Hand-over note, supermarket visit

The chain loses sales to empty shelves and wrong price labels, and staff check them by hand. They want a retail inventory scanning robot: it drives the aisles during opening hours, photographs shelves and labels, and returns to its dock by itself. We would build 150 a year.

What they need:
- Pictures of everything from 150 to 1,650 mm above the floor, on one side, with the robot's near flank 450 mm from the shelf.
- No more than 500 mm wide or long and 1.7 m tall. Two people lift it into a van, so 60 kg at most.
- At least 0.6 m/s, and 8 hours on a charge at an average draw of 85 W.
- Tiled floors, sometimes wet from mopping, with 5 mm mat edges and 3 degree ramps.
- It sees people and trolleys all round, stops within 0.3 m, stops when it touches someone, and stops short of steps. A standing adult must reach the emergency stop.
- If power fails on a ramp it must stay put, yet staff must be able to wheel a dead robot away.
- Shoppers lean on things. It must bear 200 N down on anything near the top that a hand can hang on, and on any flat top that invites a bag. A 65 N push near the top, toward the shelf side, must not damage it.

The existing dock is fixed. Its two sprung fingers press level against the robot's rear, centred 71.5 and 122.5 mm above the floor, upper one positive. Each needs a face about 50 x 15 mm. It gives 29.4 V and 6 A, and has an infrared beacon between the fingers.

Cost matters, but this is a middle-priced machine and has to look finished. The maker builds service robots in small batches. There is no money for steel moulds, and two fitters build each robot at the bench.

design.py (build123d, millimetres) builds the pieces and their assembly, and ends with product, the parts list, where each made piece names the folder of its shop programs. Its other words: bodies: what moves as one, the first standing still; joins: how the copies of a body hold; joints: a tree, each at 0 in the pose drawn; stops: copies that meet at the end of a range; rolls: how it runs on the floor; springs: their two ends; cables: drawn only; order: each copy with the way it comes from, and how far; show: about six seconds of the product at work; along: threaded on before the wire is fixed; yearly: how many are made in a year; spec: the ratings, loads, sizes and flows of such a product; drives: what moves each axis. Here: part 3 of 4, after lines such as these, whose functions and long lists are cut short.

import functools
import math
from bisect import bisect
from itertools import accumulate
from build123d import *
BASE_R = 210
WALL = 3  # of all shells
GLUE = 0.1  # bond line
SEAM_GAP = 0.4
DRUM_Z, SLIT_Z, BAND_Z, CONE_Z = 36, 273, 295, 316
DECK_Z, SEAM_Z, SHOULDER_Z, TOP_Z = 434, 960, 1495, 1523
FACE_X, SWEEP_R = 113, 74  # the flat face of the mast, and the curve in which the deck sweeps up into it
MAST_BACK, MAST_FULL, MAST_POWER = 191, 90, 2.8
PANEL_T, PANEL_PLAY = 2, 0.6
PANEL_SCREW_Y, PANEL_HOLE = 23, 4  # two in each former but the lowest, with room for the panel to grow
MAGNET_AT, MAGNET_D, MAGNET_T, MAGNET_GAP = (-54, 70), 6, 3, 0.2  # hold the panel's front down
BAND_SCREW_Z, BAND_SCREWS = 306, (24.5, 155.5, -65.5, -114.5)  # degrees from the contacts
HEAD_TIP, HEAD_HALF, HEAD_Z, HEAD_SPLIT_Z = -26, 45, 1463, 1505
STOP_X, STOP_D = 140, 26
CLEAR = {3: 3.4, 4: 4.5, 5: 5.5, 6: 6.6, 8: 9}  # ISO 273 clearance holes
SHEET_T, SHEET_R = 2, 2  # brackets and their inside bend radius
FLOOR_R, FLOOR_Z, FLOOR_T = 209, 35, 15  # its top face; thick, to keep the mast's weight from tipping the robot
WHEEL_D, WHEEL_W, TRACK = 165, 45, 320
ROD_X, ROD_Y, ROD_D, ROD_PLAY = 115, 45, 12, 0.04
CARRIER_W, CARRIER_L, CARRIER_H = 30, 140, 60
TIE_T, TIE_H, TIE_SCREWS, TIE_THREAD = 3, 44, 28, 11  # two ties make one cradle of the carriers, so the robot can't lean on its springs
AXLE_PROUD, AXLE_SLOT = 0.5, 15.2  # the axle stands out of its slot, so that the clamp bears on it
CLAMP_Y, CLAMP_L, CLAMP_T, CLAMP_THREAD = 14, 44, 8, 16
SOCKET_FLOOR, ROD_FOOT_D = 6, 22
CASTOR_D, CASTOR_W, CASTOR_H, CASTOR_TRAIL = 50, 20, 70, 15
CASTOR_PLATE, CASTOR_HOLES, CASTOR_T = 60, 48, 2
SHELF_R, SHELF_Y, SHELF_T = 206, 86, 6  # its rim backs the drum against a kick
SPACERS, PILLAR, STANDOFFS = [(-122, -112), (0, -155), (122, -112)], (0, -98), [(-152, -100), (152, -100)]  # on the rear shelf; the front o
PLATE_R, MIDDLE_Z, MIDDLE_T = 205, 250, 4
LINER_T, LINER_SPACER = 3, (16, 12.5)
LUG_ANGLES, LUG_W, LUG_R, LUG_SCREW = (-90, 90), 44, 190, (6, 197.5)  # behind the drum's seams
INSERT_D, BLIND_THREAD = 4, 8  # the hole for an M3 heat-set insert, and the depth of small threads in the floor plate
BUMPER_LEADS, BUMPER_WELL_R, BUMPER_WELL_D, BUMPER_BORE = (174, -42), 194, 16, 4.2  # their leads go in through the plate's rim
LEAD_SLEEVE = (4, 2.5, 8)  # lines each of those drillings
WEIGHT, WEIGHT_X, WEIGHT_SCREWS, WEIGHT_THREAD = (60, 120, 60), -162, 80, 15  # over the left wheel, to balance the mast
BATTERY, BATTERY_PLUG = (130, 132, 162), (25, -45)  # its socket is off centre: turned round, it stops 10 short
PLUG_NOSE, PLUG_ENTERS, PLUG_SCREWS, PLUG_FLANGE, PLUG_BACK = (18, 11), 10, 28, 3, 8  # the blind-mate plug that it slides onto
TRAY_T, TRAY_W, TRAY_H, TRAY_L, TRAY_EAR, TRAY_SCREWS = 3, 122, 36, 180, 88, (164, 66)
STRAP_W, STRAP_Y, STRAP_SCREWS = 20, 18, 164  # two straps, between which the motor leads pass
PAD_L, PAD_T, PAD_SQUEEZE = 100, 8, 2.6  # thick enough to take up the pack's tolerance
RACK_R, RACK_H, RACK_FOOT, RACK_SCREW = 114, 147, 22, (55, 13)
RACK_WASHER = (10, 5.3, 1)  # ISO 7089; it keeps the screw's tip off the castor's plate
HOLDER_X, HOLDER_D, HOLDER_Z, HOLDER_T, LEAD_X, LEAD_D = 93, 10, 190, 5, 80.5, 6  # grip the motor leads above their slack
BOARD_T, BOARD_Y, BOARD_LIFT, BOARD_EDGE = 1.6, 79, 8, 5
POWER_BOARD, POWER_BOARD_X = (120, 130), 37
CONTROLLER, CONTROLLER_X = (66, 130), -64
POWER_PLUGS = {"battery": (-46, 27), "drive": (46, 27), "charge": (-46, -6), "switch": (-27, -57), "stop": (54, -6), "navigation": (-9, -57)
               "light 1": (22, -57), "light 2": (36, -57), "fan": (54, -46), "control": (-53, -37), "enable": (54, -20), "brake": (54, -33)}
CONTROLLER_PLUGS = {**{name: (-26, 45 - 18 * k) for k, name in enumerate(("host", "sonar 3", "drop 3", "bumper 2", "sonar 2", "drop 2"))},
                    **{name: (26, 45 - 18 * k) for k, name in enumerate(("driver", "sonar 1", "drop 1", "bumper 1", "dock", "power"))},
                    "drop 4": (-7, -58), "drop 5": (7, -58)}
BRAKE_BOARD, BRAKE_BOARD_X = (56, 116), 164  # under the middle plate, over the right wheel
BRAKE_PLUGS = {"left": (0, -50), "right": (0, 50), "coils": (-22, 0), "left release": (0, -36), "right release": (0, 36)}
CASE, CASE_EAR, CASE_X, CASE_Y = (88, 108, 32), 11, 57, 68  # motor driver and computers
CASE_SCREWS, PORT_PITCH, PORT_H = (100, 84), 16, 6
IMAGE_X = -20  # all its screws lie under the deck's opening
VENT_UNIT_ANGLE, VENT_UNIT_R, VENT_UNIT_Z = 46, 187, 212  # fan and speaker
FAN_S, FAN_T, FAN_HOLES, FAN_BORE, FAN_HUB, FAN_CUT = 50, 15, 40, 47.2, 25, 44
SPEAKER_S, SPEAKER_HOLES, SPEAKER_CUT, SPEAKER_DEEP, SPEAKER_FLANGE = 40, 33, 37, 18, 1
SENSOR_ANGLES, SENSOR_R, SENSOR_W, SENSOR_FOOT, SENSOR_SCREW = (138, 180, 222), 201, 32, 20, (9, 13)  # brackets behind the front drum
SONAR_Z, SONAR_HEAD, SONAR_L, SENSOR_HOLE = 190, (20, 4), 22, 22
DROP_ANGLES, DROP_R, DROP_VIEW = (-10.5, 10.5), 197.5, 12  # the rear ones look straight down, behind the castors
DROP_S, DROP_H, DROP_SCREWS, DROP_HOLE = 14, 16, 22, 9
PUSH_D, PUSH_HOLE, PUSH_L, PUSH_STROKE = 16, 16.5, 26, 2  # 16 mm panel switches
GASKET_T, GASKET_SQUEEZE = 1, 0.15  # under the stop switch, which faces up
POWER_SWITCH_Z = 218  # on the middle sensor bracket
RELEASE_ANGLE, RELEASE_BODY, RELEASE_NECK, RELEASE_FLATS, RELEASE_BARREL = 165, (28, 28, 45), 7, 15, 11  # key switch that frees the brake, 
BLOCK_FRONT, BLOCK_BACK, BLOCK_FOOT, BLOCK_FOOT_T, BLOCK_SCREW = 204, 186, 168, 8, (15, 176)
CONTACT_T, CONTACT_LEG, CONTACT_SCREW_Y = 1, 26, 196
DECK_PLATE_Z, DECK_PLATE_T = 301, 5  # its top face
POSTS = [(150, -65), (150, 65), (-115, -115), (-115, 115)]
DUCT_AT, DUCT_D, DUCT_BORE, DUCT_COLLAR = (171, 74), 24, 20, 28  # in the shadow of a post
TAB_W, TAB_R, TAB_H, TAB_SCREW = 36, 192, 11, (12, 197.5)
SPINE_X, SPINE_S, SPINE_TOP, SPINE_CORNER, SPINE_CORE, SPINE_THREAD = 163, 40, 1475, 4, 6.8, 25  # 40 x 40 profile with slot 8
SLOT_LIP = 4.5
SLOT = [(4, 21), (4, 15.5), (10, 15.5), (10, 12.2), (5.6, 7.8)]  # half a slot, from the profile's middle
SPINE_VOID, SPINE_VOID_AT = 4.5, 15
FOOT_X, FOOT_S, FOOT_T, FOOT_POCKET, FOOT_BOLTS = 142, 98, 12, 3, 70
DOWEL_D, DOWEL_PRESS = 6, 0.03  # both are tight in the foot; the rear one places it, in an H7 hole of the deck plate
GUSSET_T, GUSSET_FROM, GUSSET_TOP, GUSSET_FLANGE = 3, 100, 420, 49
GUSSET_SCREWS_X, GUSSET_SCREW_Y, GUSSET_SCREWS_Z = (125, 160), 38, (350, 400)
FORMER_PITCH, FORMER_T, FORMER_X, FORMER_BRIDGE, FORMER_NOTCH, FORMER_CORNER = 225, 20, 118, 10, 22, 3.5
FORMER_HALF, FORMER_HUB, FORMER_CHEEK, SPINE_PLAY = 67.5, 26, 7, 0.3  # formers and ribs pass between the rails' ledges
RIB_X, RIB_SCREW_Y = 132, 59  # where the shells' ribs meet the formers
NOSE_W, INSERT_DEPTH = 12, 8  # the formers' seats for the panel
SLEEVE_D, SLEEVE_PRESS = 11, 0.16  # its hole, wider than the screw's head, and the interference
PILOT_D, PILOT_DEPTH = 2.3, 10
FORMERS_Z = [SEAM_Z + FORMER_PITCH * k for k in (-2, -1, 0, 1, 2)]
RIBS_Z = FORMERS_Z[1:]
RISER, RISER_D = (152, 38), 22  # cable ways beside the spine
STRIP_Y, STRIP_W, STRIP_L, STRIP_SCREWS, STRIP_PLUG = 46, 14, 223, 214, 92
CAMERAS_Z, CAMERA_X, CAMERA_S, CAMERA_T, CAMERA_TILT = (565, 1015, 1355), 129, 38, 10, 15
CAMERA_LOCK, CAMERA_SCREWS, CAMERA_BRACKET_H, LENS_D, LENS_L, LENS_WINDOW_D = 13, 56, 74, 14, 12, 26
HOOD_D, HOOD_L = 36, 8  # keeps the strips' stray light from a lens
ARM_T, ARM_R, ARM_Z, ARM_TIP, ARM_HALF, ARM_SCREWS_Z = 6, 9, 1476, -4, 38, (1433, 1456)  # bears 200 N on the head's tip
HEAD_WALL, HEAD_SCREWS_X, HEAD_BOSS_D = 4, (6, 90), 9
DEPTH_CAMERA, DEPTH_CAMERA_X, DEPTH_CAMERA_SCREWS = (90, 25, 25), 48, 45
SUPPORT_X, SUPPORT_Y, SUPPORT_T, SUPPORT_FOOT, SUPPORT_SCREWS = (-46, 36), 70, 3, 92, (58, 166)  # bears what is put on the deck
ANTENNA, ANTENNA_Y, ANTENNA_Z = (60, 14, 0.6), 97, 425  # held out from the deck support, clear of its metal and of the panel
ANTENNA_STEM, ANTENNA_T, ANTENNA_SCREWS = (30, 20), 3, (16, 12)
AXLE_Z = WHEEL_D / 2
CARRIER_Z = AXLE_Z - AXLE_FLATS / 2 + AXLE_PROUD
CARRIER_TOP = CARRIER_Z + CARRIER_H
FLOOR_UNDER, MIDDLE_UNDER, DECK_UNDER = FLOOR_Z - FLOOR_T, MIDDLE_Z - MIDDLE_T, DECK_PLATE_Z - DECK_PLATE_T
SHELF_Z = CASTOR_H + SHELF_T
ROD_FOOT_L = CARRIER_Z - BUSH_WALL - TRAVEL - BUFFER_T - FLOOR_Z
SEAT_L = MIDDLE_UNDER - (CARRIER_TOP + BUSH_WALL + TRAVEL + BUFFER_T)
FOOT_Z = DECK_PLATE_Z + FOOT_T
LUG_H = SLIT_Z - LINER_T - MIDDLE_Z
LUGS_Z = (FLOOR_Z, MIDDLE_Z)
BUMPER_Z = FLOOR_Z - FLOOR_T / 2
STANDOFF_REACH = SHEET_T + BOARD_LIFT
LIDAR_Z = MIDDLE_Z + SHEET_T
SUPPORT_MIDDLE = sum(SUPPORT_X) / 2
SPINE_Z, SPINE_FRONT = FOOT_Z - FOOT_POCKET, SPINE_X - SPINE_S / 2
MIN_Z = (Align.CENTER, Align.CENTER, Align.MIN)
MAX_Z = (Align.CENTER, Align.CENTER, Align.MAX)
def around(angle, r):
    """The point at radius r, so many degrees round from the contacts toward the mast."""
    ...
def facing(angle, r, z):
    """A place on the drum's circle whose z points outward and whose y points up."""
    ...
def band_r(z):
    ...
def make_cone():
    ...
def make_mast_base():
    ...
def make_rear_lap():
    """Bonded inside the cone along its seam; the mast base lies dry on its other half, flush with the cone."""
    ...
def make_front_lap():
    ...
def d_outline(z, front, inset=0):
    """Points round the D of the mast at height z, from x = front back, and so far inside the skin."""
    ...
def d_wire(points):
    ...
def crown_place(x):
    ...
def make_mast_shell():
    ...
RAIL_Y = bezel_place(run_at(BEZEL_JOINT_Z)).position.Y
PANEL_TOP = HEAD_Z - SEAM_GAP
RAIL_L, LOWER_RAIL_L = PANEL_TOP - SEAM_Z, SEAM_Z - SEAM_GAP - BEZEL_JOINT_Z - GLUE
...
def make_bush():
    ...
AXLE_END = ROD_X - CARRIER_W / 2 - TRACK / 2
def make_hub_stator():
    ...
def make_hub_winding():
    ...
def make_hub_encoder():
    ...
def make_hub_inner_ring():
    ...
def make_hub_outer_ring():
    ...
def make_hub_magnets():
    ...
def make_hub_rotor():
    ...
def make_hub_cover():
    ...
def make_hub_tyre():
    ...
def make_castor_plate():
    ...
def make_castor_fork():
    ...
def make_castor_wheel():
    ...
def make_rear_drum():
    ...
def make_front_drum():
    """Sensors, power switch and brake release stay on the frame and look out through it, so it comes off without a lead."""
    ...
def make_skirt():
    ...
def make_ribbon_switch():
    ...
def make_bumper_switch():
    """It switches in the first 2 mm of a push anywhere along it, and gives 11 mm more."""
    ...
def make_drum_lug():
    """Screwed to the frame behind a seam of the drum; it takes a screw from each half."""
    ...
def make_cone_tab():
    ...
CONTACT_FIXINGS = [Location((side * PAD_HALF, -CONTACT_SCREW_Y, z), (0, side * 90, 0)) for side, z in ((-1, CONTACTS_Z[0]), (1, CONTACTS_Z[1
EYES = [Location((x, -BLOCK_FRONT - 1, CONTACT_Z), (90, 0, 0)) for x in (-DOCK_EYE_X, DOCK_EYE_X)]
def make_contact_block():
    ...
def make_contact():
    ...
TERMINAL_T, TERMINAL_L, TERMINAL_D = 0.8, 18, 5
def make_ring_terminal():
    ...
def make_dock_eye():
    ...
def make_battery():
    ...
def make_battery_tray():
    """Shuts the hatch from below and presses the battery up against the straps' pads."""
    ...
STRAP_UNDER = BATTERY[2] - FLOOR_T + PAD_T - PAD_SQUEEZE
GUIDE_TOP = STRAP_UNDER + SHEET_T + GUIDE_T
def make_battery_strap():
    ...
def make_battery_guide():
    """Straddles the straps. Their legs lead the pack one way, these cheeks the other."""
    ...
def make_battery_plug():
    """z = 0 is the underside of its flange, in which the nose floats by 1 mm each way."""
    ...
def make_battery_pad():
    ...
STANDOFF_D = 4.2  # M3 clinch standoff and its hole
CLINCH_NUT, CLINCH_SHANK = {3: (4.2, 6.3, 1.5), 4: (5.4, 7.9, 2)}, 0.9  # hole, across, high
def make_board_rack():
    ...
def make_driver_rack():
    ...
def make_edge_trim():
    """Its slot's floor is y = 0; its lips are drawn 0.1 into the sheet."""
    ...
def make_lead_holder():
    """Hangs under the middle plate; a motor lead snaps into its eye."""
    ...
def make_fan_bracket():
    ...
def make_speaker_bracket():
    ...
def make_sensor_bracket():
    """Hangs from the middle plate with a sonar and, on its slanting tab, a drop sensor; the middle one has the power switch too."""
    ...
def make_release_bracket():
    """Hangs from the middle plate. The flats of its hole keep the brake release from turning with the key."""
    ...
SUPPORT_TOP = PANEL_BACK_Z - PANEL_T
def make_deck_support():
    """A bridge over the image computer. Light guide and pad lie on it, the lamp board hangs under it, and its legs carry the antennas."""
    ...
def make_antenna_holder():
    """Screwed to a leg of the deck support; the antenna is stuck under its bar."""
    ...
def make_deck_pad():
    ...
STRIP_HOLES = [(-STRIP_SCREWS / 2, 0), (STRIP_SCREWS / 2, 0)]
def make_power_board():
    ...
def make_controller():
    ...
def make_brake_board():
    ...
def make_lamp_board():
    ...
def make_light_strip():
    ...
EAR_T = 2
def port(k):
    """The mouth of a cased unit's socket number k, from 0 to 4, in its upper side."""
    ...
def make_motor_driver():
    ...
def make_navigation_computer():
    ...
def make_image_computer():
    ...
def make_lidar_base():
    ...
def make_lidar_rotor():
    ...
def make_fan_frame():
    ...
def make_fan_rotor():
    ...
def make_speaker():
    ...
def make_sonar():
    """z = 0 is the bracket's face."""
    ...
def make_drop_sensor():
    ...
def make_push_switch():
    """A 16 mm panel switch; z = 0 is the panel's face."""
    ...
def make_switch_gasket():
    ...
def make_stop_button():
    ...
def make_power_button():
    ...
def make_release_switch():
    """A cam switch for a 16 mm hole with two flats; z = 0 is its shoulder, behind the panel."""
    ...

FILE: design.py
def make_release_barrel():
    with BuildPart() as barrel:
        Cylinder(RELEASE_BARREL / 2, RELEASE_NECK, align=MIN_Z)
        with Locations((0, 0, RELEASE_NECK)):  # keyway
            Box(1.5, RELEASE_BARREL - 4, RELEASE_NECK - 1, align=MAX_Z, mode=Mode.SUBTRACT)
    return barrel.part


PUSH_NUT_AF, PUSH_NUT_T = 19, 3


def make_push_nut():
    with BuildPart() as nut:
        with BuildSketch():
            RegularPolygon(PUSH_NUT_AF / 2, 6, major_radius=False)
            Circle(PUSH_D / 2, mode=Mode.SUBTRACT)
        extrude(amount=-PUSH_NUT_T)
    return nut.part


CAMERA_FIXINGS = [Location((0, side * CAMERA_S / 2, z), (-side * 90, 0, 0)) for side in (-1, 1) for z in (0, CAMERA_LOCK)]


def make_camera():
    with BuildPart() as camera:
        Box(CAMERA_T, CAMERA_S, CAMERA_S)
        fillet(camera.edges().filter_by(Axis.X), 2)
        with Locations(Location((-CAMERA_T / 2, 0, 0), (0, -90, 0))):  # M12 x 0.5 lens
            Cylinder(LENS_D / 2, LENS_L, align=MIN_Z)
            with Locations((0, 0, LENS_L)):
                Cone(3, LENS_D / 2 - 1, 2, align=MAX_Z, mode=Mode.SUBTRACT)
        with Locations(*CAMERA_FIXINGS):
            Cylinder(1.5, 8, align=MAX_Z, mode=Mode.SUBTRACT)
    return camera.part


def make_depth_camera():
    """z = 0 is its back, and it looks along z."""
    with BuildPart() as camera:
        Box(*DEPTH_CAMERA, align=MIN_Z)
        fillet(camera.edges().filter_by(Axis.Z), 10)
        with Locations(*((x, 0, DEPTH_CAMERA[2]) for x in (-32, -17, 4, 33))):
            Cylinder(4.5, 1.5, align=MAX_Z, mode=Mode.SUBTRACT)
        with Locations(*DEPTH_SCREWS):
            Cylinder(1.5, 7, align=MIN_Z, mode=Mode.SUBTRACT)
    return camera.part


def make_antenna():
    with BuildPart() as antenna:
        Box(*ANTENNA, align=MAX_Z)
    return antenna.part


# ---------------------------------------------------------------- mast frame
@functools.cache
def spine_section():
    with BuildSketch() as section:
        RectangleRounded(SPINE_S, SPINE_S, SPINE_CORNER)
        with PolarLocations(0, 4):
            Polygon(*((-x, y) for x, y in SLOT), *SLOT[::-1], align=None, mode=Mode.SUBTRACT)
        holes(grid(2 * SPINE_VOID_AT, 2 * SPINE_VOID_AT), SPINE_VOID)
        holes([(0, 0)], SPINE_CORE)
    return section.face()


def make_spine():
    with BuildPart() as spine:
        extrude(spine_section(), SPINE_TOP - SPINE_Z, dir=(0, 0, 1))
        Cylinder(4, SPINE_THREAD, align=MIN_Z, mode=Mode.SUBTRACT)
    return spine.part


POCKET_S, POCKET_R = SPINE_S + 0.3, 3.5


def make_mast_foot():
    with BuildPart() as foot:
        with BuildSketch():
            with Locations((FOOT_X, 0)):
                RectangleRounded(FOOT_S, FOOT_S, 8)
            holes([(SPINE_X, 0)], CLEAR[8])
            holes(FOOT_SCREWS, 8)
            holes(GUSSET_FIXINGS, 6)
            holes(DOWELS, DOWEL_D - DOWEL_PRESS)
        extrude(amount=FOOT_T)
        with BuildSketch(Plane.XY.offset(FOOT_T)):
            with Locations((SPINE_X, 0)):
                RectangleRounded(POCKET_S, POCKET_S, POCKET_R)
        extrude(amount=-FOOT_POCKET, mode=Mode.SUBTRACT)
    return foot.part


def make_front_gusset():
    y, z, back = SPINE_S / 2 + GUSSET_T / 2, FOOT_Z + GUSSET_T / 2, SPINE_X + SPINE_S / 2
    with BuildPart() as gusset:
        extrude(Plane.YZ.offset(GUSSET_FROM) * bent([(y, GUSSET_TOP), (y, z), (GUSSET_FLANGE, z)], GUSSET_T, GUSSET_T), back - GUSSET_FROM, dir=(1, 0, 0))
        with BuildSketch(Plane.XZ):
            Polygon((GUSSET_FROM, FOOT_Z + 22), (SPINE_FRONT, GUSSET_TOP), (GUSSET_FROM, GUSSET_TOP), align=None)
        extrude(amount=-GUSSET_FLANGE, mode=Mode.SUBTRACT)
        with Locations(*((x, GUSSET_SCREW_Y, FOOT_Z + GUSSET_T) for x in GUSSET_SCREWS_X)):
            Hole(CLEAR[6] / 2, GUSSET_T)
        with Locations(*(Location((SPINE_X, SPINE_S / 2, z), (90, 0, 0)) for z in GUSSET_SCREWS_Z)):
            Hole(CLEAR[6] / 2, GUSSET_T)
    return gusset.part


def make_rear_gusset():
    with BuildPart() as gusset:
        add(make_front_gusset())
        mirror(about=Plane.XZ, mode=Mode.REPLACE)
    return gusset.part


NOSES = [Location((PANEL_BACK_X, y, 0), (0, -90, 0)) for y in (-PANEL_SCREW_Y, PANEL_SCREW_Y)]
STRIP_FIXINGS = [Location((FORMER_X, y, z), (0, -90, 0)) for y in (-STRIP_Y, STRIP_Y) for z in ((STRIP_SCREWS - FORMER_PITCH) / 2, (FORMER_PITCH - STRIP_SCREWS) / 2)]
RIB_FIXINGS = [Location((RIB_X, y, 0), (0, -90, 0)) for y in (-RIB_SCREW_Y, RIB_SCREW_Y)]

def make_former():
    """A cross bar on the spine's front: it carries the light strips and the panel, and the shell is screwed to it."""
    with BuildPart() as bar:
        with BuildSketch() as outline:
            with Locations((FORMER_X, 0)):
                Rectangle(RIB_X - FORMER_X, 2 * FORMER_HALF, align=(Align.MIN, Align.CENTER))
                Rectangle(SPINE_FRONT + FORMER_CHEEK - FORMER_X, 2 * FORMER_HUB, align=(Align.MIN, Align.CENTER))
            with Locations((PANEL_BACK_X, -PANEL_SCREW_Y), (PANEL_BACK_X, PANEL_SCREW_Y)):
                Rectangle(FORMER_X - PANEL_BACK_X + 1, NOSE_W, align=(Align.MIN, Align.CENTER))
            fillet(outline.vertices().filter_by(lambda v: PANEL_BACK_X < v.X < SPINE_FRONT and abs(v.Y) < STRIP_Y), FORMER_CORNER)
            with Locations((SPINE_FRONT, 0)):
                RectangleRounded(SPINE_S, SPINE_S + 2 * SPINE_PLAY, FORMER_CORNER, align=(Align.MIN, Align.CENTER), mode=Mode.SUBTRACT)
            with Locations((SPINE_FRONT - FORMER_BRIDGE, 0)):  # room for the screw's head
                RectangleRounded(SPINE_S, FORMER_NOTCH, FORMER_CORNER, align=(Align.MAX, Align.CENTER), mode=Mode.SUBTRACT)
        extrude(amount=FORMER_T / 2, both=True)
        with Locations(Location((SPINE_FRONT - FORMER_BRIDGE, 0, 0), (0, -90, 0))):
            Cylinder(SLEEVE_D / 2, FORMER_BRIDGE, align=MAX_Z, mode=Mode.SUBTRACT)
        with Locations(*STRIP_FIXINGS):
            Cylinder(PILOT_D / 2, PILOT_DEPTH, align=MAX_Z, mode=Mode.SUBTRACT)
        with Locations(*NOSES):
            Cylinder(INSERT_D / 2, INSERT_DEPTH, align=MAX_Z, mode=Mode.SUBTRACT)
        with Locations(*RIB_FIXINGS):
            Cylinder(CLEAR[3] / 2, RIB_X - FORMER_X, align=MIN_Z, mode=Mode.SUBTRACT)
    return bar.part


def shell_rib(z):
    """Bonded into the mast's shell at height z. It is open to the front, and slides over spine and cables from behind."""
    with BuildPart() as rib:
        with BuildSketch() as outline:
            add(Face(d_wire(d_outline(z + FORMER_T / 2, FACE_X, WALL + GLUE))))
            with Locations((RIB_X, 0)):
                Rectangle(MAST_FULL, 2 * FORMER_HALF, align=(Align.MIN, Align.CENTER), mode=Mode.INTERSECT)
            with Locations((RISER[0] + RISER_D / 2, 0)):
                RectangleRounded(2 * SPINE_S, 2 * RISER[1] + RISER_D, RISER_D / 2, align=(Align.MAX, Align.CENTER), mode=Mode.SUBTRACT)
            with Locations((SPINE_X, 0)):
                RectangleRounded(SPINE_S + 2 * SPINE_PLAY, SPINE_S + 2 * SPINE_PLAY, FORMER_CORNER, mode=Mode.SUBTRACT)
            fillet(outline.vertices().sort_by_distance((SPINE_X, 0, 0))[:2], FORMER_CORNER)  # lead-in
        extrude(amount=FORMER_T / 2, both=True)
        with Locations(*RIB_FIXINGS):
            Cylinder(INSERT_D / 2, INSERT_DEPTH, align=MAX_Z, mode=Mode.SUBTRACT)
    return rib.part


def make_shell_rib():
    return shell_rib(SEAM_Z)


def make_lower_rib():
    return shell_rib(RIBS_Z[0])


def make_camera_bracket():
    back, y, high = SPINE_FRONT - CAMERA_X, (CAMERA_S + SHEET_T) / 2, CAMERA_BRACKET_H / 2
    with BuildPart() as bracket:
        extrude(bent([(-9, -y), (back - SHEET_T / 2, -y), (back - SHEET_T / 2, y), (-9, y)]), high, both=True)
        with BuildSketch(Plane.XZ):
            Polygon((back, -high), (back, high), (4, high), (-9, CAMERA_LOCK + 7), (-9, -CAMERA_LOCK - 7), (4, -high), align=None)
            holes([(0, 0)], CLEAR[3])
            overrun = math.degrees((CLEAR[3] - 3) / 2 / CAMERA_LOCK)
            with BuildLine(mode=Mode.PRIVATE) as way:
                CenterArc((0, 0), CAMERA_LOCK, 90 - CAMERA_TILT + overrun, 2 * (CAMERA_TILT - overrun))
            SlotArc(way.edge(), CLEAR[3], mode=Mode.SUBTRACT)
        extrude(amount=CAMERA_S, both=True, mode=Mode.INTERSECT)
        with Locations(*(Location((back, 0, z), (0, 90, 0)) for z in (-CAMERA_SCREWS / 2, CAMERA_SCREWS / 2))):
            Hole(CLEAR[6] / 2, SHEET_T)
    return bracket.part


# ---------------------------------------------------------------- fasteners
BUTTON_HEAD = {3: (5.7, 1.65, 2), 4: (7.6, 2.2, 2.5), 5: (9.5, 2.75, 3), 6: (10.5, 3.3, 4), 8: (14, 4.4, 5)}  # ISO 7380: across, high, key
CAP_HEAD = {3: (5.5, 3, 2.5), 6: (10, 6, 5)}  # ISO 4762
WAVE_T = 0.5  # DIN 137
WASHER_T = 0.5
SLOT_NUT_L, SLOT_NUT_END, SLOT_NUT_W, SLOT_NUT_B, SLOT_NUT_RIB = 22, 8, 13.5, 6.4, (7.8, 1.2)


def socket_screw(d, length, across, high, key, domed):
    with BuildPart() as screw:
        with BuildSketch(Plane.XZ):
            with BuildLine():
                Polyline((0.7 * key, high), (0, high), (0, -length), (0.4 * d, -length), (d / 2, 0.1 * d - length), (d / 2, 0), (across / 2, 0), (across / 2, 0.15 * high))
                if domed:
                    SagittaArc((across / 2, 0.15 * high), (0.7 * key, high), -0.1 * high)
                else:
                    Polyline((across / 2, 0.15 * high), (across / 2, 0.9 * high), (0.45 * across, high), (0.7 * key, high))
            make_face()
        revolve(axis=Axis.Z)
        with BuildSketch(Plane.XY.offset(high)):
            RegularPolygon(key / 2, 6, major_radius=False)
        extrude(amount=-0.6 * high, mode=Mode.SUBTRACT)
    return screw.part


@functools.cache
def make_button_screw(d, length):
    return socket_screw(d, length, *BUTTON_HEAD[d], True)


@functools.cache
def make_cap_screw(d, length):
    return socket_screw(d, length, *CAP_HEAD[d], False)


def make_tapping_screw():
    with BuildPart() as screw:
        Cylinder(2.75, 2.4, align=MIN_Z)
        fillet(screw.edges().sort_by(Axis.Z)[-1], 1)
        Cylinder(1.45, 7.2, align=MAX_Z)
        with Locations((0, 0, -7.2)):
            Cone(0.3, 1.45, 2.3, align=MAX_Z)
    return screw.part


def make_sleeve():
    return tube(SLEEVE_D + SLEEVE_PRESS, CLEAR[6], FORMER_BRIDGE)


def make_wave_washer():
    return tube(7, 3.2, WAVE_T)


def make_nylon_washer():
    return tube(7, 3.2, WASHER_T)


def make_rack_washer():
    return tube(*RACK_WASHER)


def make_lead_sleeve():
    return tube(*LEAD_SLEEVE, -LEAD_SLEEVE[2])


def make_magnet():
    with BuildPart() as magnet:
        Cylinder(MAGNET_D / 2, MAGNET_T, align=MIN_Z)
        chamfer(magnet.edges().filter_by(GeomType.CIRCLE), 0.2)
    return magnet.part


def make_clinch_nut(d):
    hole, across, high = CLINCH_NUT[d]
    with BuildPart() as nut:
        Cylinder(across / 2, high, align=MIN_Z)
        Cylinder(hole / 2, CLINCH_SHANK, align=MAX_Z)
        Hole(d / 2)
    return nut.part


def make_cable_bush():
    with BuildPart() as bush:
        Cylinder(DROP_HOLE / 2, SHELF_T + 1, align=MAX_Z)
        Cylinder(DROP_HOLE / 2 + 1, 1.5, align=MIN_Z)
        Hole(DROP_HOLE / 2 - 1)
    return bush.part


def make_insert(d, length):
    return tube(d + 1, d, length, -length)


def make_clinch_standoff():
    return tube(STANDOFF_D, 3, STANDOFF_REACH)


def make_dowel():
    with BuildPart() as dowel:
        Cylinder(DOWEL_D / 2, 16, align=MIN_Z)
        chamfer(dowel.edges().filter_by(GeomType.CIRCLE), 0.6)
    return dowel.part


def make_slot_nut():
    side = [(SLOT_NUT_W / 2 - 2.4, -SLOT_NUT_B), (SLOT_NUT_W / 2, 2.4 - SLOT_NUT_B), (SLOT_NUT_W / 2, 0), (SLOT_NUT_RIB[0] / 2, 0), (SLOT_NUT_RIB[0] / 2, SLOT_NUT_RIB[1])]
    with BuildPart() as nut:
        with BuildSketch(Plane.YZ.offset(-SLOT_NUT_END)):
            Polygon(*side, *((-y, z) for y, z in side[::-1]), align=None)
        extrude(amount=SLOT_NUT_L)
        Hole(3)
    return nut.part


# ---------------------------------------------------------------- where the pieces stand
FLIP = Rot(180, 0, 0)


def standing(points, z):
    return [Pos(x, y, z) for x, y in points]


def hanging(points, z):
    return [Pos(x, y, z) * FLIP for x, y in points]


def on(places, points, z):
    return [place * Pos(x, y, z) for place in places for x, y in points]


def lifted(places, z):
    return on(places, [(0, 0)], z)


def behind(place, points):
    return [hole * FLIP for hole in on([place], points, -SHEET_T)]


def spun(angles, z=0):
    return [Location((0, 0, z), (0, 0, angle)) for angle in angles]


def fronting(x, heights, y=0):
    """Places in the mast whose z points at the shelves and whose x points up."""
    return [Location((x, y, z), (0, -90, 0)) for z in heights]


def flanking(y):
    return [Plane((SPINE_X, side * y, z), (0, 0, 1), (0, side, 0)).location for side in (-1, 1) for z in GUSSET_SCREWS_Z]


def copies(part, places):
    return [place * part for place in places]


CARRIERS = [(-ROD_X, 0), (ROD_X, 0)]
TIES = [facing(angle, CARRIER_L / 2, CARRIER_Z + CARRIER_H / 2) for angle in (0, 180)]
HUBS = [facing(angle, TRACK / 2, AXLE_Z) for angle in (-90, 90)]
HUB_SIDES = [hub * side for hub in HUBS for side in (Location(), FLIP)]
CLAMP_Z = CARRIER_Z - AXLE_PROUD - CLAMP_T
CASTOR_PLACES = [place * Rot(0, 0, 90) for place in standing(CASTORS, CASTOR_H)]
BATTERY_AT, STRAP_AT = Pos(0, 0, FLOOR_UNDER), Pos(0, 0, FLOOR_Z)
STRAPS = standing([(0, -STRAP_Y), (0, STRAP_Y)], FLOOR_Z)
BOARD_RACK, DRIVER_RACK = facing(0, RACK_R, SHELF_Z), facing(180, RACK_R, SHELF_Z)
POWER_BOARD_AT, CONTROLLER_AT = on([BOARD_RACK], [(POWER_BOARD_X, BOARD_Y), (CONTROLLER_X, BOARD_Y)], BOARD_LIFT)
DRIVER_AT, NAVIGATION_AT = on([DRIVER_RACK], [(-CASE_X, CASE_Y), (CASE_X, CASE_Y)], 0)
IMAGE_AT = Location((IMAGE_X, 0, DECK_PLATE_Z), (0, 0, 90))
FAN_AT, SPEAKER_AT = (facing(angle, VENT_UNIT_R, VENT_UNIT_Z) for angle in (VENT_UNIT_ANGLE, -VENT_UNIT_ANGLE))
STOP_LIFT = GASKET_T - GASKET_SQUEEZE
SENSORS = [facing(angle, SENSOR_R, SONAR_Z) for angle in SENSOR_ANGLES]
DROPS = [*(bracket * DROP_SEAT for bracket in SENSORS), *on(spun(DROP_ANGLES), [(0, -DROP_R)], FLOOR_Z)]
SWITCHES = [crown_place(STOP_X) * Pos(0, 0, STOP_LIFT), SENSORS[1] * Pos(0, POWER_SWITCH_Z - SONAR_Z)]
RELEASE_BRACKET = facing(RELEASE_ANGLE, SENSOR_R, POWER_SWITCH_Z)
RELEASE_AT = RELEASE_BRACKET * Pos(0, 0, -SHEET_T)
LEAD_SLEEVES = [facing(angle, FLOOR_R - GLUE, BUMPER_Z) for angle in BUMPER_LEADS]
PLUG_AT = STRAP_AT * Pos(*BATTERY_PLUG, GUIDE_TOP)
BRAKE_AT = Pos(BRAKE_BOARD_X, 0, MIDDLE_Z - STANDOFF_REACH) * FLIP
DRUM_FIXINGS = [facing(angle, BASE_R, z) for angle, z in DRUM_SCREWS]
BAND_FIXINGS = [facing(angle, band_r(BAND_SCREW_Z - 3), BAND_SCREW_Z) for angle in TAB_ANGLES]
TERMINALS = [CONTACT_FIXINGS[0] * Pos(0, 0, CONTACT_T), CONTACT_FIXINGS[1] * Location((0, 0, CONTACT_T), (0, 0, 180))]
LAMP_AT = Pos(0, 0, SUPPORT_TOP - STANDOFF_REACH - BOARD_T)
CAMERAS = [Pos(CAMERA_X, 0, z) for z in CAMERAS_Z]
TILT_CLAMPS = [camera * fixing for camera in CAMERAS for fixing in CAMERA_FIXINGS]
CAMERA_BRACKET_Z = [z + way * CAMERA_SCREWS / 2 for z in CAMERAS_Z for way in (-1, 1)]
STRIPS = [place for y, z in DIFFUSERS for place in fronting(FORMER_X, [z], y)]
ANTENNAS = standing([(SUPPORT_MIDDLE, -ANTENNA_Y), (SUPPORT_MIDDLE, ANTENNA_Y)], ANTENNA_Z)
ANTENNA_NUTS = [place * FLIP for place in lifted(ANTENNA_FIXINGS, -SUPPORT_T)]
PANEL_FIXINGS = [place for y, z in PANEL_SCREWS for place in fronting(PANEL_BACK_X, [z], y)]
MAGNETS = [(MAGNET_AT[0], side * MAGNET_AT[1]) for side in (-1, 1)]
RIB_SEATS = [Pos(0, 0, z) * fixing for z in RIBS_Z for fixing in RIB_FIXINGS]
RAILS, LOWER_RAILS = ([Plane((FACE_X, side * RAIL_Y, z), (0, side, 0), (0, 0, side)).location for side in (-1, 1)] for z in (PANEL_TOP - RAIL_L / 2, SEAM_Z - SEAM_GAP - LOWER_RAIL_L / 2))

if __name__ == "__main__":
    assembly = Compound(children=[
        Pos(0, 0, FLOOR_UNDER) * make_floor_plate(),  # Floor plate-1
        *copies(make_spacer(), standing(turned([*SPACERS, PILLAR], 0, 180), FLOOR_Z)),  # Spacer
        *copies(make_shelf(), spun((0, 180), CASTOR_H)),  # Shelf
        *copies(make_standoff(), standing(COLUMNS, SHELF_Z)),  # Standoff
        Pos(0, 0, MIDDLE_UNDER) * make_middle_plate(),  # Middle plate-1
        *copies(make_cap_screw(6, 55), hanging(turned(SPACERS, 0, 180), FLOOR_UNDER)),  # Spacer screw
        *copies(make_cap_screw(6, 70), hanging(turned([PILLAR], 0, 180), FLOOR_UNDER)),  # Pillar screw
        *copies(make_button_screw(6, 16), hanging(turned(STANDOFFS, 0, 180), CASTOR_H)),  # Standoff screw
        *copies(make_button_screw(6, 16), standing(COLUMNS, MIDDLE_Z)),  # Middle plate screw
        *copies(make_castor_plate(), CASTOR_PLACES),  # Castor plate
        *copies(make_castor_fork(), CASTOR_PLACES),  # Castor fork
        *copies(make_castor_wheel(), CASTOR_PLACES),  # Castor wheel
        *copies(make_button_screw(6, 8), hanging(turned(CASTOR_SCREWS, 0, 180), CASTOR_H - CASTOR_T)),  # Castor screw
        *copies(make_rod_foot(), standing(RODS, FLOOR_Z)),  # Rod foot
        *copies(make_guide_rod(), standing(RODS, FLOOR_Z + SOCKET_FLOOR)),  # Guide rod
        *copies(make_spring_seat(), hanging(RODS, MIDDLE_UNDER)),  # Spring seat
        *copies(make_buffer(), standing(RODS, FLOOR_Z + ROD_FOOT_L) + hanging(RODS, MIDDLE_UNDER - SEAT_L)),  # Buffer
        *copies(make_spring(), standing(RODS, CARRIER_TOP)),  # Suspension spring
        *copies(make_button_screw(6, 35), hanging(RODS, FLOOR_UNDER)),  # Lower rod screw
        *copies(make_button_screw(6, 25), standing(RODS, MIDDLE_Z)),  # Upper rod screw
        *copies(make_carrier(), standing(CARRIERS, CARRIER_Z)),  # Wheel carrier
        *copies(make_bush(), standing(RODS, CARRIER_TOP) + hanging(RODS, CARRIER_Z)),  # Guide bush
        *copies(make_cradle_tie(), TIES),  # Cradle tie
        *copies(make_button_screw(5, 12), on(TIES, TIE_HOLES, TIE_T)),  # Tie screw
        *copies(make_axle_clamp(), standing(CARRIERS, CLAMP_Z)),  # Axle clamp
        *copies(make_cap_screw(6, 20), hanging([(x, y) for x, _ in CARRIERS for y in (-CLAMP_Y, CLAMP_Y)], CLAMP_Z)),  # Clamp screw
        *copies(make_hub_stator(), HUBS),  # Hub motor stator
        *copies(make_hub_winding(), HUB_SIDES),  # Hub motor winding
        *copies(make_hub_encoder(), HUBS),  # Hub motor encoder
        *copies(make_hub_inner_ring(), HUB_SIDES),  # Hub bearing inner ring
        *copies(make_hub_outer_ring(), HUB_SIDES),  # Hub bearing outer ring
        *copies(make_hub_magnets(), HUBS),  # Hub motor magnets
        *copies(make_hub_rotor(), HUBS),  # Hub motor rotor
        *copies(make_hub_cover(), HUB_SIDES[1::2]),  # Hub motor cover
        *copies(make_hub_tyre(), HUBS),  # Tyre
        BATTERY_AT * Pos(0, 0, -TRAY_T) * make_battery_tray(),  # Battery tray-1
        *copies(make_button_screw(5, 12), hanging(TRAY_FIXINGS, FLOOR_UNDER - TRAY_T)),  # Tray screw
        BATTERY_AT * make_battery(),  # Battery-1
        *copies(make_battery_strap(), STRAPS),  # Battery strap
        *copies(make_battery_pad(), lifted(STRAPS, STRAP_UNDER - PAD_T)),  # Battery pad
        *copies(make_button_screw(5, 8), on([STRAP_AT], STRAP_FIXINGS, SHEET_T)),  # Strap screw
        STRAP_AT * make_battery_guide(),  # Battery guide-1
        *copies(make_button_screw(3, 8), on([STRAP_AT], GUIDE_FIXINGS, GUIDE_TOP)),  # Battery guide screw
        PLUG_AT * make_battery_plug(),  # Battery plug-1
        *copies(make_tapping_screw(), on([STRAP_AT], PLUG_FIXINGS, GUIDE_TOP + PLUG_FLANGE)),  # Battery plug screw
        Pos(WEIGHT_X, 0, MIDDLE_UNDER) * make_counterweight(),  # Counterweight-1
        *copies(make_button_screw(6, 16), standing(WEIGHT_FIXINGS, MIDDLE_Z)),  # Counterweight screw
        Location() * make_contact_block(),  # Contact block-1
        *copies(make_contact(), [Pos(0, 0, z) for z in CONTACTS_Z]),  # Charging contact
        *copies(make_insert(3, 6), CONTACT_FIXINGS),  # Contact insert
        *copies(make_ring_terminal(), TERMINALS),  # Ring terminal
        *copies(make_button_screw(3, 8), lifted(TERMINALS, TERMINAL_T) + lifted(CONTACT_FIXINGS[2:], CONTACT_T)),  # Contact screw
        *copies(make_dock_eye(), EYES),  # Dock receiver
        *copies(make_button_screw(5, 16), standing(BLOCK_SCREWS, FLOOR_Z + BLOCK_FOOT_T)),  # Contact block screw
        *copies(make_drop_sensor(), DROPS),  # Drop sensor
        *copies(make_button_screw(3, 6), on(DROPS, DROP_EARS, EAR_T)),  # Drop sensor screw
        Pos(*around(BUMPER_LEADS[1], BUMPER_WELL_R), SHELF_Z) * make_cable_bush(),  # Cable bush-1
        *copies(make_lead_sleeve(), LEAD_SLEEVES),  # Lead sleeve
        BOARD_RACK * make_board_rack(),  # Board rack-1
        DRIVER_RACK * make_driver_rack(),  # Driver rack-1
        *copies(make_edge_trim(), on([BOARD_RACK, DRIVER_RACK], [(0, RACK_H)], 0)),  # Edge trim
        *copies(make_clinch_nut(4), behind(DRIVER_RACK, CASE_HOLES) + behind(FAN_AT, grid(FAN_HOLES, FAN_HOLES))),  # Clinch nut
        *copies(make_clinch_nut(3), behind(SPEAKER_AT, grid(SPEAKER_HOLES, SPEAKER_HOLES))),  # Speaker nut
        *copies(make_rack_washer(), standing(turned(RACK_SCREWS, 0, 180), SHELF_Z + SHEET_T)),  # Rack washer
        *copies(make_button_screw(5, 8), standing(turned(RACK_SCREWS, 0, 180), SHELF_Z + SHEET_T + RACK_WASHER[2])),  # Rack screw
        *copies(make_clinch_standoff(), on([BOARD_RACK], BOARD_HOLES, -SHEET_T) + hanging(LAMP_HOLES, SUPPORT_TOP) + hanging(BRAKE_FIXINGS, MIDDLE_Z)),  # Clinch standoff
        POWER_BOARD_AT * make_power_board(),  # Power board-1
        CONTROLLER_AT * make_controller(),  # Controller board-1
        BRAKE_AT * make_brake_board(),  # Brake board-1
        *copies(make_button_screw(3, 6), on([BOARD_RACK], BOARD_HOLES, BOARD_LIFT + BOARD_T) + hanging(LAMP_HOLES, LAMP_AT.position.Z) + on([BRAKE_AT], BRAKE_BOARD_HOLES, BOARD_T)),  # Board screw
        DRIVER_AT * make_motor_driver(),  # Motor driver-1
        NAVIGATION_AT * make_navigation_computer(),  # Navigation computer-1
        IMAGE_AT * make_image_computer(),  # Image computer-1
        *copies(make_button_screw(4, 6), on([DRIVER_AT, NAVIGATION_AT, IMAGE_AT], grid(*CASE_SCREWS), EAR_T)),  # Case screw
        FAN_AT * make_fan_bracket(),  # Fan bracket-1
        FAN_AT * make_fan_frame(),  # Fan frame-1
        FAN_AT * make_fan_rotor(),  # Fan rotor-1
        *copies(make_button_screw(4, 20), on([FAN_AT], grid(FAN_HOLES, FAN_HOLES), FAN_T)),  # Fan screw
        SPEAKER_AT * make_speaker_bracket(),  # Speaker bracket-1
        SPEAKER_AT * make_speaker(),  # Speaker-1
        *copies(make_button_screw(3, 6), on([SPEAKER_AT], grid(SPEAKER_HOLES, SPEAKER_HOLES), SPEAKER_FLANGE)),  # Speaker screw
        *copies(make_button_screw(4, 6), hanging(VENT_SCREWS, MIDDLE_UNDER - SHEET_T)),  # Vent bracket screw
        *copies(make_lead_holder(), on(spun((180, 0)), HOLDERS[1:], HOLDER_Z)),  # Lead holder
        *copies(make_insert(3, 6), standing(HOLDERS, MIDDLE_UNDER)),  # Lead holder insert
        *copies(make_button_screw(3, 10), standing(HOLDERS, MIDDLE_Z)),  # Lead holder screw
        Pos(0, 0, MIDDLE_Z) * make_lidar_adapter(),  # Lidar adapter-1
        *copies(make_button_screw(3, 6), standing(ADAPTER_SCREWS, LIDAR_Z)),  # Lidar adapter screw
        Pos(0, 0, LIDAR_Z) * make_lidar_base(),  # Lidar base-1
        Pos(0, 0, LIDAR_Z) * make_lidar_rotor(),  # Lidar rotor-1
        *copies(make_button_screw(3, 8), hanging(LIDAR_FIXINGS, MIDDLE_Z)),  # Lidar screw
        Location() * make_rear_drum(),  # Rear drum-1
        Rot(0, 0, 180) * make_front_drum(),  # Front drum-1
        *copies(make_drum_lug(), [place for z in LUGS_Z for place in spun(LUG_ANGLES, z)]),  # Drum lug
        *copies(make_insert(3, 6), lifted(DRUM_FIXINGS, -WALL - GLUE)),  # Drum lug insert
        *copies(make_button_screw(4, 25), standing(LUG_SCREWS, FLOOR_Z + LUG_H)),  # Lower lug screw
        *copies(make_button_screw(4, 30), standing(LUG_SCREWS, SLIT_Z)),  # Upper lug screw
        *copies(make_button_screw(3, 8), DRUM_FIXINGS),  # Drum screw
        *copies(make_sensor_bracket(), SENSORS),  # Sensor bracket
        *copies(make_button_screw(3, 8), standing(SENSOR_SCREWS, MIDDLE_Z)),  # Sensor bracket screw
        *copies(make_sonar(), SENSORS),  # Sonar
        SWITCHES[1] * make_push_switch(),  # Power switch-1
        SWITCHES[1] * make_power_button(),  # Power button-1
        RELEASE_BRACKET * make_release_bracket(),  # Release bracket-1
        *copies(make_button_screw(3, 8), standing(RELEASE_SCREWS, MIDDLE_Z)),  # Release bracket screw
        RELEASE_AT * make_release_switch(),  # Release switch-1
        RELEASE_AT * make_release_barrel(),  # Release barrel-1
        Pos(0, 0, BUMPER_Z) * make_bumper_switch(),  # Bumper switch-1
        Pos(0, 0, BUMPER_Z) * make_ribbon_switch(),  # Rear bumper switch-1
        Location() * make_skirt(),  # Skirt-1
        Pos(0, 0, SLIT_Z - LINER_T) * make_liner(),  # Slit liner-1
        *copies(make_liner_spacer(), standing(POSTS, MIDDLE_Z)),  # Liner spacer
        Pos(*DUCT_AT, MIDDLE_Z) * make_cable_duct(),  # Cable duct-1
        *copies(make_slit_post(), standing(POSTS, MIDDLE_Z)),  # Slit post
        *copies(make_button_screw(6, 16), hanging(POSTS, MIDDLE_UNDER) + standing(POSTS, DECK_PLATE_Z)),  # Slit post screw
        Pos(0, 0, DECK_UNDER) * make_deck_plate(),  # Deck plate-1
        Pos(0, 0, DECK_PLATE_Z) * make_mast_foot(),  # Mast foot-1
        *copies(make_dowel(), standing(DOWELS, DECK_UNDER)),  # Dowel

        *copies(make_button_screw(8, 16), hanging(FOOT_SCREWS, DECK_UNDER)),  # Mast foot screw
        Pos(SPINE_X, 0, SPINE_Z) * make_spine(),  # Spine-1
        Pos(SPINE_X, 0, DECK_UNDER) * FLIP * make_button_screw(8, 35),  # Spine screw-1
        Location() * make_rear_gusset(),  # Rear gusset-1
        Location() * make_front_gusset(),  # Front gusset-1
        *copies(make_button_screw(6, 12), flanking(SPINE_S / 2 + GUSSET_T) + standing(GUSSET_FIXINGS, FOOT_Z + GUSSET_T)),  # Gusset screw
        *copies(make_slot_nut(), flanking(SPINE_S / 2 - SLOT_LIP) + fronting(SPINE_FRONT + SLOT_LIP, [*FORMERS_Z, *CAMERA_BRACKET_Z, *ARM_SCREWS_Z])),  # Slot nut
        Location() * make_deck_support(),  # Deck support-1
        *copies(make_button_screw(4, 8), standing(SUPPORT_FIXINGS, DECK_PLATE_Z + SUPPORT_T)),  # Deck support screw
        Pos(0, 0, SUPPORT_TOP) * make_deck_pad(),  # Deck pad-1
        LAMP_AT * make_lamp_board(),  # Lamp board-1
        *copies(make_cone_tab(), spun(TAB_ANGLES)),  # Cone tab
        *copies(make_insert(3, 6), [facing(angle, band_r(BAND_SCREW_Z + 3) - WALL - GLUE, BAND_SCREW_Z) for angle in TAB_ANGLES]),  # Cone tab insert
        *copies(make_button_screw(4, 16), standing(TAB_SCREWS, DECK_PLATE_Z + TAB_H)),  # Cone tab screw
        Location() * make_cone(),  # Cone-1
        Location() * make_rear_lap(),  # Rear lap-1
        Location() * make_front_lap(),  # Front lap-1
        *copies(make_button_screw(3, 10), BAND_FIXINGS),  # Band screw
        Location() * make_mast_base(),  # Mast base-1
        Location() * make_mast_shell(),  # Mast shell-1
        Pos(0, 0, RIBS_Z[0]) * make_lower_rib(),  # Lower rib-1
        *copies(make_shell_rib(), [Pos(0, 0, z) for z in RIBS_Z[1:]]),  # Shell rib
        *copies(make_insert(3, 6), RIB_SEATS),  # Rib insert
        *copies(make_button_screw(3, 20), lifted(RIB_SEATS, RIB_X - FORMER_X)),  # Rib screw
        *copies(make_former(), [Pos(0, 0, z) for z in FORMERS_Z]),  # Former
        *copies(make_sleeve(), fronting(SPINE_FRONT, FORMERS_Z)),  # Former sleeve
        *copies(make_button_screw(6, 20), fronting(SPINE_FRONT - FORMER_BRIDGE, FORMERS_Z)),  # Former screw
        SWITCHES[0] * make_switch_gasket(),  # Switch gasket-1
        SWITCHES[0] * make_push_switch(),  # Stop switch-1
        SWITCHES[0] * make_stop_button(),  # Stop button-1
        *copies(make_push_nut(), lifted(SWITCHES[:1], -STOP_LIFT - WALL) + lifted([SWITCHES[1], *SENSORS], -SHEET_T) + [RELEASE_BRACKET * FLIP]),  # Switch nut
        *copies(make_camera_bracket(), CAMERAS),  # Camera bracket
        *copies(make_camera(), CAMERAS),  # Shelf camera
        *copies(make_wave_washer(), lifted(TILT_CLAMPS, SHEET_T)),  # Wave washer
        *copies(make_button_screw(3, 8), lifted(TILT_CLAMPS, SHEET_T + WAVE_T)),  # Tilt screw
        *copies(make_button_screw(6, 12), fronting(SPINE_FRONT - SHEET_T, CAMERA_BRACKET_Z)),  # Camera bracket screw
        *copies(make_light_strip(), STRIPS),  # Light strip
        *copies(make_tapping_screw(), on(STRIPS, STRIP_HOLES, BOARD_T)),  # Light strip screw
        Location() * make_deck_bezel(),  # Deck bezel-1
        Location() * make_rear_bezel(),  # Rear bezel-1
        Location() * make_front_bezel(),  # Front bezel-1
        *copies(make_bezel_rail(), RAILS),  # Bezel rail
        *copies(make_lower_rail(), LOWER_RAILS),  # Lower rail
        Location() * make_panel(),  # Panel-1
        *copies(make_insert(3, 6), PANEL_FIXINGS),  # Panel insert
        *copies(make_nylon_washer(), lifted(PANEL_FIXINGS, PANEL_T)),  # Panel washer
        *copies(make_button_screw(3, 8), lifted(PANEL_FIXINGS, PANEL_T + WASHER_T)),  # Panel screw
        *copies(make_magnet(), standing(MAGNETS, MAGNET_SEAT) + hanging(MAGNETS, PANEL_BACK_Z)),  # Magnet
        *copies(make_lens_window(), fronting(PANEL_BACK_X, CAMERAS_Z)),  # Lens window
        *copies(make_lens_hood(), fronting(PANEL_BACK_X + HOOD_L, CAMERAS_Z)),  # Lens hood
        *copies(make_diffuser(), lifted(STRIPS, FORMER_X - PANEL_BACK_X)),  # Diffuser
        Pos(0, 0, PANEL_BACK_Z) * make_light_guide(),  # Light guide-1
        *copies(make_antenna_holder(), ANTENNA_HOLDERS),  # Antenna holder
        *copies(make_clinch_nut(3), ANTENNA_NUTS),  # Antenna holder nut
        *copies(make_button_screw(3, 8), lifted(ANTENNA_FIXINGS, ANTENNA_T)),  # Antenna holder screw
        *copies(make_antenna(), ANTENNAS),  # Antenna
        Location() * make_head_bracket(),  # Head bracket-1
        *copies(make_button_screw(6, 16), fronting(SPINE_FRONT - ARM_T, ARM_SCREWS_Z)),  # Head bracket screw
        Location() * make_depth_cradle(),  # Depth cradle-1
        *copies(make_button_screw(3, 8), standing(CRADLE_SCREWS, ARM_Z + SHEET_T)),  # Depth cradle screw
        DEPTH_CAMERA_AT * make_depth_camera(),  # Depth camera-1
        *copies(make_button_screw(3, 6), behind(DEPTH_CAMERA_AT, DEPTH_SCREWS)),  # Depth camera screw
        Location() * make_head_housing(),  # Head housing-1
        Location((0, PANEL_T / 2 - HEAD_HALF, 0), (90, 0, 0)) * make_head_window(),  # Head window-1
        Location() * make_depth_window(),  # Depth window-1
        Location() * make_head_lid(),  # Head lid-1
        Location() * make_top_insert(),  # Head top-1
        *copies(make_insert(3, 6), hanging([(x, 0) for x in HEAD_SCREWS_X], ARM_Z)),  # Head insert
        *copies(make_cap_screw(3, 16), hanging([(x, 0) for x in HEAD_SCREWS_X], HEAD_Z + HEAD_WALL)),  # Head screw
    ])

# ---------------------------------------------------------------- wiring
# Rails, all from the battery (7S lithium-ion, 25.2 V, 30 Ah, with protection board and thermistor) through its plug and the 30 A fuse of the power board:
#   drive    25.2 V, 12.6 A peak   relay K1 -> drive leads -> motor driver -> one motor cable (phases, Hall, encoder) a wheel. Relay K2 first fills the driver's
#                                  capacitors through 24 ohm and a diode, which blocks the way back; the controller reads the rail, and won't start if K1 has stuck
#   branch   25.2 V, 3.8 A         5 A fuse -> the stop, light, 12 V and 5 V rails
#   stop     25.2 V, 0.1 A         1.1 A fuse -> stop switch, first contact -> brake lead -> brake release, fifth contact -> coils of K1, K2 and the brake board's two relays.
#                                  The stop switch's second contact opens the driver's enable input. Neither is delayed, and neither needs the controller
#   brake    7 A peak              a tap lead from each motor's phases -> brake board, which joins them through 0.22 ohm 10 W whenever K1's coil is dead: stopped,
#                                  switched off or flat. That ends 0.7 m/s in 0.2 m, at 2.1 m/s2 or less. The key of the brake release opens two phases of each
#                                  motor, by two release leads: the dead robot then wheels freely, and can't drive until the key is turned back
#   charge   29.4 V, 6 A           charging contacts, the upper one plus -> charge leads -> 10 A fuse -> blocking diodes. A flat or switched-off robot charges, and the contacts are never live from within
#   light    25.2 V, 0.8 A         2 A fuse -> two light feeds -> four light strips each, which hold their own current -> MOSFET, on while a shelf is scanned
#   12 V     2 x 2.5 A             two step-down converters, started by the power switch -> navigation computer and fan (1.6 A); image computer (2.3 A)
#   5 V      1 A                   step-down converter -> control lead -> controller board (3.3 V logic)
# Controller board: motor driver (CAN), navigation computer (serial), three sonars, five drop sensors, two bumper switches, two dock receivers.
# Comparators watch each bumper switch's end resistor: pressed, shorted, broken or unplugged, it drops K1 and closes the brake without the processor.
# The controller holds the wheels to their rated torque (1.8 m/s2, 135 mm from full speed), to 0.6 m/s on ramps, and to 0.1 m/s in reverse and within 0.4 m of an obstacle.
# From that creep they may use their peak torque for a second, to mount a mat's edge.
# Navigation computer: lidar (5 V and serial), speaker, image computer (Ethernet).
# Image computer: three shelf cameras and the depth camera (USB), lamp board (5 V), two antennas.
# Plugs on the boards: XH for stop, brake and lights, VH for the computers' 12 V, a fan header, PH for sensors and switches, ZH for serial, CAN and enable.
BEND = 3.2  # radius of a cable's bends, in diameters
LOW_WAY, HIGH_WAY, TOP_WAY = 229, 235, 240  # cables cross over the racks at these heights
PLUG_ROOM = 56  # in front of the image computer's sockets: 40 for a USB or RJ45 plug, then the bend
UP, DOWN = (0, 0, 1), (0, 0, -1)


def cable(d, colour, *corners, starts_on="base", riding=1):
    """A cable through rounded corners; its first points ride on the body where it starts."""
    corners = [Vector(p) for p in corners]
    ways = [(b - a).normalized() for a, b in zip(corners, corners[1:])]
    through = [(corners[0], ways[0])]
    for corner, before, after in zip(corners[1:], ways, ways[1:]):
        setback = BEND * d * math.tan(math.radians(before.get_angle(after)) / 2)
        through += [(corner - before * setback, before), (corner + after * setback, after)] if setback > 0.1 else []
    through.append((corners[-1], ways[-1]))
    return {"d": d, "finish": f"{colour} plastic",
            "through": [[starts_on if k < riding else "base", [round(v, 2) for v in point], [round(v, 3) for v in way]] for k, (point, way) in enumerate(through)]}


def pair(*corners):
    """A red and a black core side by side."""
    apart = [Vector(0, 1, 0) if Vector(p).Z > DECK_Z else Vector(1, 0, 0) if Vector(p).X < 70 else Vector(0.7, 0.7, 0) for p in corners]
    return [cable(1.8, colour, *(Vector(p) + way * side for p, way in zip(corners, apart))) for colour, side in (("red", -1), ("black", 1))]


def spot(place, x, y, z):
    return (place * Pos(x, y, z)).position


def plug(name, out, pole=0):
    """A lead's way from a plug on the power board or the controller, straight out to y = -out."""
    board, (x, y) = (POWER_BOARD_AT, POWER_PLUGS[name]) if name in POWER_PLUGS else (CONTROLLER_AT, CONTROLLER_PLUGS[name])
    start = spot(board, x + pole, y, BOARD_T)
    return [start, (start.X, -out, start.Z)]


def socket(unit, k, z, pole=0):
    """A lead's way down from height z into a socket of the motor driver or the navigation computer."""
    end = spot(unit, *port(k)) + Vector(pole, 0, 0)
    return [(end.X, end.Y, z), end]


def image_socket(y, z, side=1):
    """A lead's way down from height z into a socket of the image computer, on the mast's side or the far one."""
    x, level = IMAGE_X + side * port(0)[1], DECK_PLATE_Z + port(0)[2]
    return [(x + side * PLUG_ROOM, y, z), (x + side * PLUG_ROOM, y, level), (x, y, level)]


def over(name, out, x, z):
    """A lead's way from a plug out, up and over the board rack, in the lane at x."""
    return [*plug(name, out), (x, -out, z), (x, 20 - RACK_R, z)]


def duct(k, low, high):
    """A lead's way up through the cable duct, in place k of five."""
    x, y, _ = Vector(DUCT_AT) + Vector(5.5, 0).rotate(Axis.Z, 72 * k)
    return [(90, y, low), (x, y, low), (x, y, high)]


def riser(side, dx, dy, *heights):
    return [(RISER[0] + dx, side * (RISER[1] + dy), z) for z in heights]


def strip_plug(side, k, end):
    """A lead's way out of the plug at the lower (-1) or upper (1) end of a light strip, to the riser."""
    z = FORMERS_Z[k] + FORMER_PITCH / 2 + end * STRIP_PLUG
    return [(FORMER_X, side * STRIP_Y, z), *riser(side, -5, 4, z)]


def sonar_lead(k, out, x, aside, *way):
    tail, rise = spot(SENSORS[k], 0, 0, -SONAR_L), spot(SENSORS[k], aside, 22, -SONAR_L - 14)
    return cable(3, "grey", *over(f"sonar {k + 1}", out, x, TOP_WAY), *((*p, TOP_WAY) for p in (*way, (rise.X, rise.Y))), rise, spot(SENSORS[k], 0, 0, -SONAR_L - 14), tail)


def drop_lead(k, out, x, aside, *way):
    rise = spot(SENSORS[k], aside, -4, -SONAR_L - 14)
    return cable(2.5, "grey", *over(f"drop {k + 1}", out, x, HIGH_WAY), *((*p, HIGH_WAY) for p in (*way, (rise.X, rise.Y))), rise, spot(DROPS[k], 0, 0, DROP_H + 9), spot(DROPS[k], 0, 0, DROP_H))


def bumper_lead(k, z, *way):
    """Through the floor plate's rim and up its well to height z."""
    well = around(BUMPER_LEADS[k], BUMPER_WELL_R)
    return cable(2, "grey", *way, (*well, z), (*well, BUMPER_Z), (*around(BUMPER_LEADS[k], FLOOR_R), BUMPER_Z))


def brake_plug(name, z):
    """A lead's way from a plug of the brake board down to height z."""
    start = spot(BRAKE_AT, *BRAKE_PLUGS[name], BOARD_T)
    return [start, (start.X, start.Y, z)]


def release_lead(name, aside, z, *way):
    """From under the brake release down in front of the driver, round its end and over the right wheel to the brake board."""
    start = spot(RELEASE_AT, aside, -RELEASE_BODY[1] / 2, 10 - RELEASE_BODY[2])
    return cable(5, "black", start, (start.X, start.Y, z), (110, start.Y, z), (128, 126, z), *way, *brake_plug(name, way[-1][2])[::-1])


def motor_lead(side, *way):
    x = TRACK / 2 + AXLE_END
    bow = [(side * LEAD_X, y, z) for y, z in ((0, AXLE_Z), (0, 122), (30, 152), (0, 182))]  # slack for the suspension
    return cable(LEAD_D, "black", (side * (x + 3), 0, AXLE_Z), *bow, *way, starts_on="cradle", riding=3)


def camera_lead(k, way, side, dx, dy, y):
    start = Vector(CAMERA_X, 0, CAMERAS_Z[k] + way * CAMERA_S / 2)
    turn = start.Z + way * 42
    past = [(CAMERA_X + 2, side * 26, turn - 12)] if dx > 0 else []  # round the spine's corner
    return cable(4.5, "black", start, (CAMERA_X, 0, turn), *past, *riser(side, dx, dy, turn - 30 * (way < 0), 465 + 3 * dx), *image_socket(y, 410 + 3 * dx), starts_on=f"camera {k + 1}")


STOP_FOOT = spot(SWITCHES[0], 0, 0, -PUSH_L)
SWITCH_WAY = spot(SWITCHES[1], 0, 0, -PUSH_L - 11)
DEPTH_PLUG = spot(DEPTH_CAMERA_AT, DEPTH_CAMERA[0] / 2, 0, DEPTH_CAMERA[2] / 2)
CABLES = [
    *(cable(4, colour, spot(PLUG_AT, pole, 0, PLUG_BACK), (PLUG_AT.position.X + pole, BATTERY_PLUG[1], LOW_WAY),
            (PLUG_AT.position.X + pole, -160, LOW_WAY), *plug("battery", 160, pole)[::-1]) for colour, pole in (("black", -3.6), ("red", 3.6))),
    *(cable(4, colour, *plug("drive", 160, pole), (73 + pole, -160, LOW_WAY), *socket(DRIVER_AT, 1, LOW_WAY, pole)) for colour, pole in (("red", -3.6), ("black", 3.6))),
    cable(3.2, "black", spot(TERMINALS[0], TERMINAL_L, 0, TERMINAL_D / 2), spot(TERMINALS[0], TERMINAL_L + 12, 0, TERMINAL_D / 2), (-29, -166, 104), *plug("charge", 166, -2.5)[::-1]),
    cable(3.2, "red", spot(TERMINALS[1], TERMINAL_L, 0, TERMINAL_D / 2), spot(TERMINALS[1], TERMINAL_L + 20, 0, TERMINAL_D / 2), *plug("charge", 172, 2.5)[::-1]),
    motor_lead(-1, (-LEAD_X, 0, 215), (22, 45, 215), (22, 92, LOW_WAY), *socket(DRIVER_AT, 4, LOW_WAY, -3)),
    motor_lead(1, (LEAD_X, 0, LOW_WAY), (86, 50, LOW_WAY), *socket(DRIVER_AT, 0, LOW_WAY, -3)),
    release_lead("left release", -5, 134, (134, 96, 158), (158, 70, 178)), release_lead("right release", 5, 126, (136, 94, 146), (172, 68, 168), (176, 24, 186)),
    cable(4, "black", *brake_plug("right", 194), (150, -34, 194), (150, 20, 194), (134, 64, 194), (92, 92, 200), (92, 98, LOW_WAY + 5), *socket(DRIVER_AT, 0, LOW_WAY + 5, 3)),
    cable(4, "black", *brake_plug("left", 188), (134, 74, 188), (28, 88, 194), (28, 98, LOW_WAY + 5), *socket(DRIVER_AT, 4, LOW_WAY + 5, 3)),
    cable(2.5, "yellow", *plug("brake", 146), (112, -146, 121), (112, -80, 150), (142, -70, 192), *brake_plug("coils", 192)[::-1]),
    cable(2.5, "yellow", *plug("enable", 140), (108, -140, 135), (106, -104, 150), (100, -90, TOP_WAY), (76, -30, TOP_WAY), (41, 80, TOP_WAY), *socket(DRIVER_AT, 3, TOP_WAY)),
    cable(3.5, "grey", *plug("control", 145), *plug("power", 145)[::-1]),
    cable(3, "grey", *over("driver", 140, -38, HIGH_WAY), *socket(DRIVER_AT, 2, HIGH_WAY)),
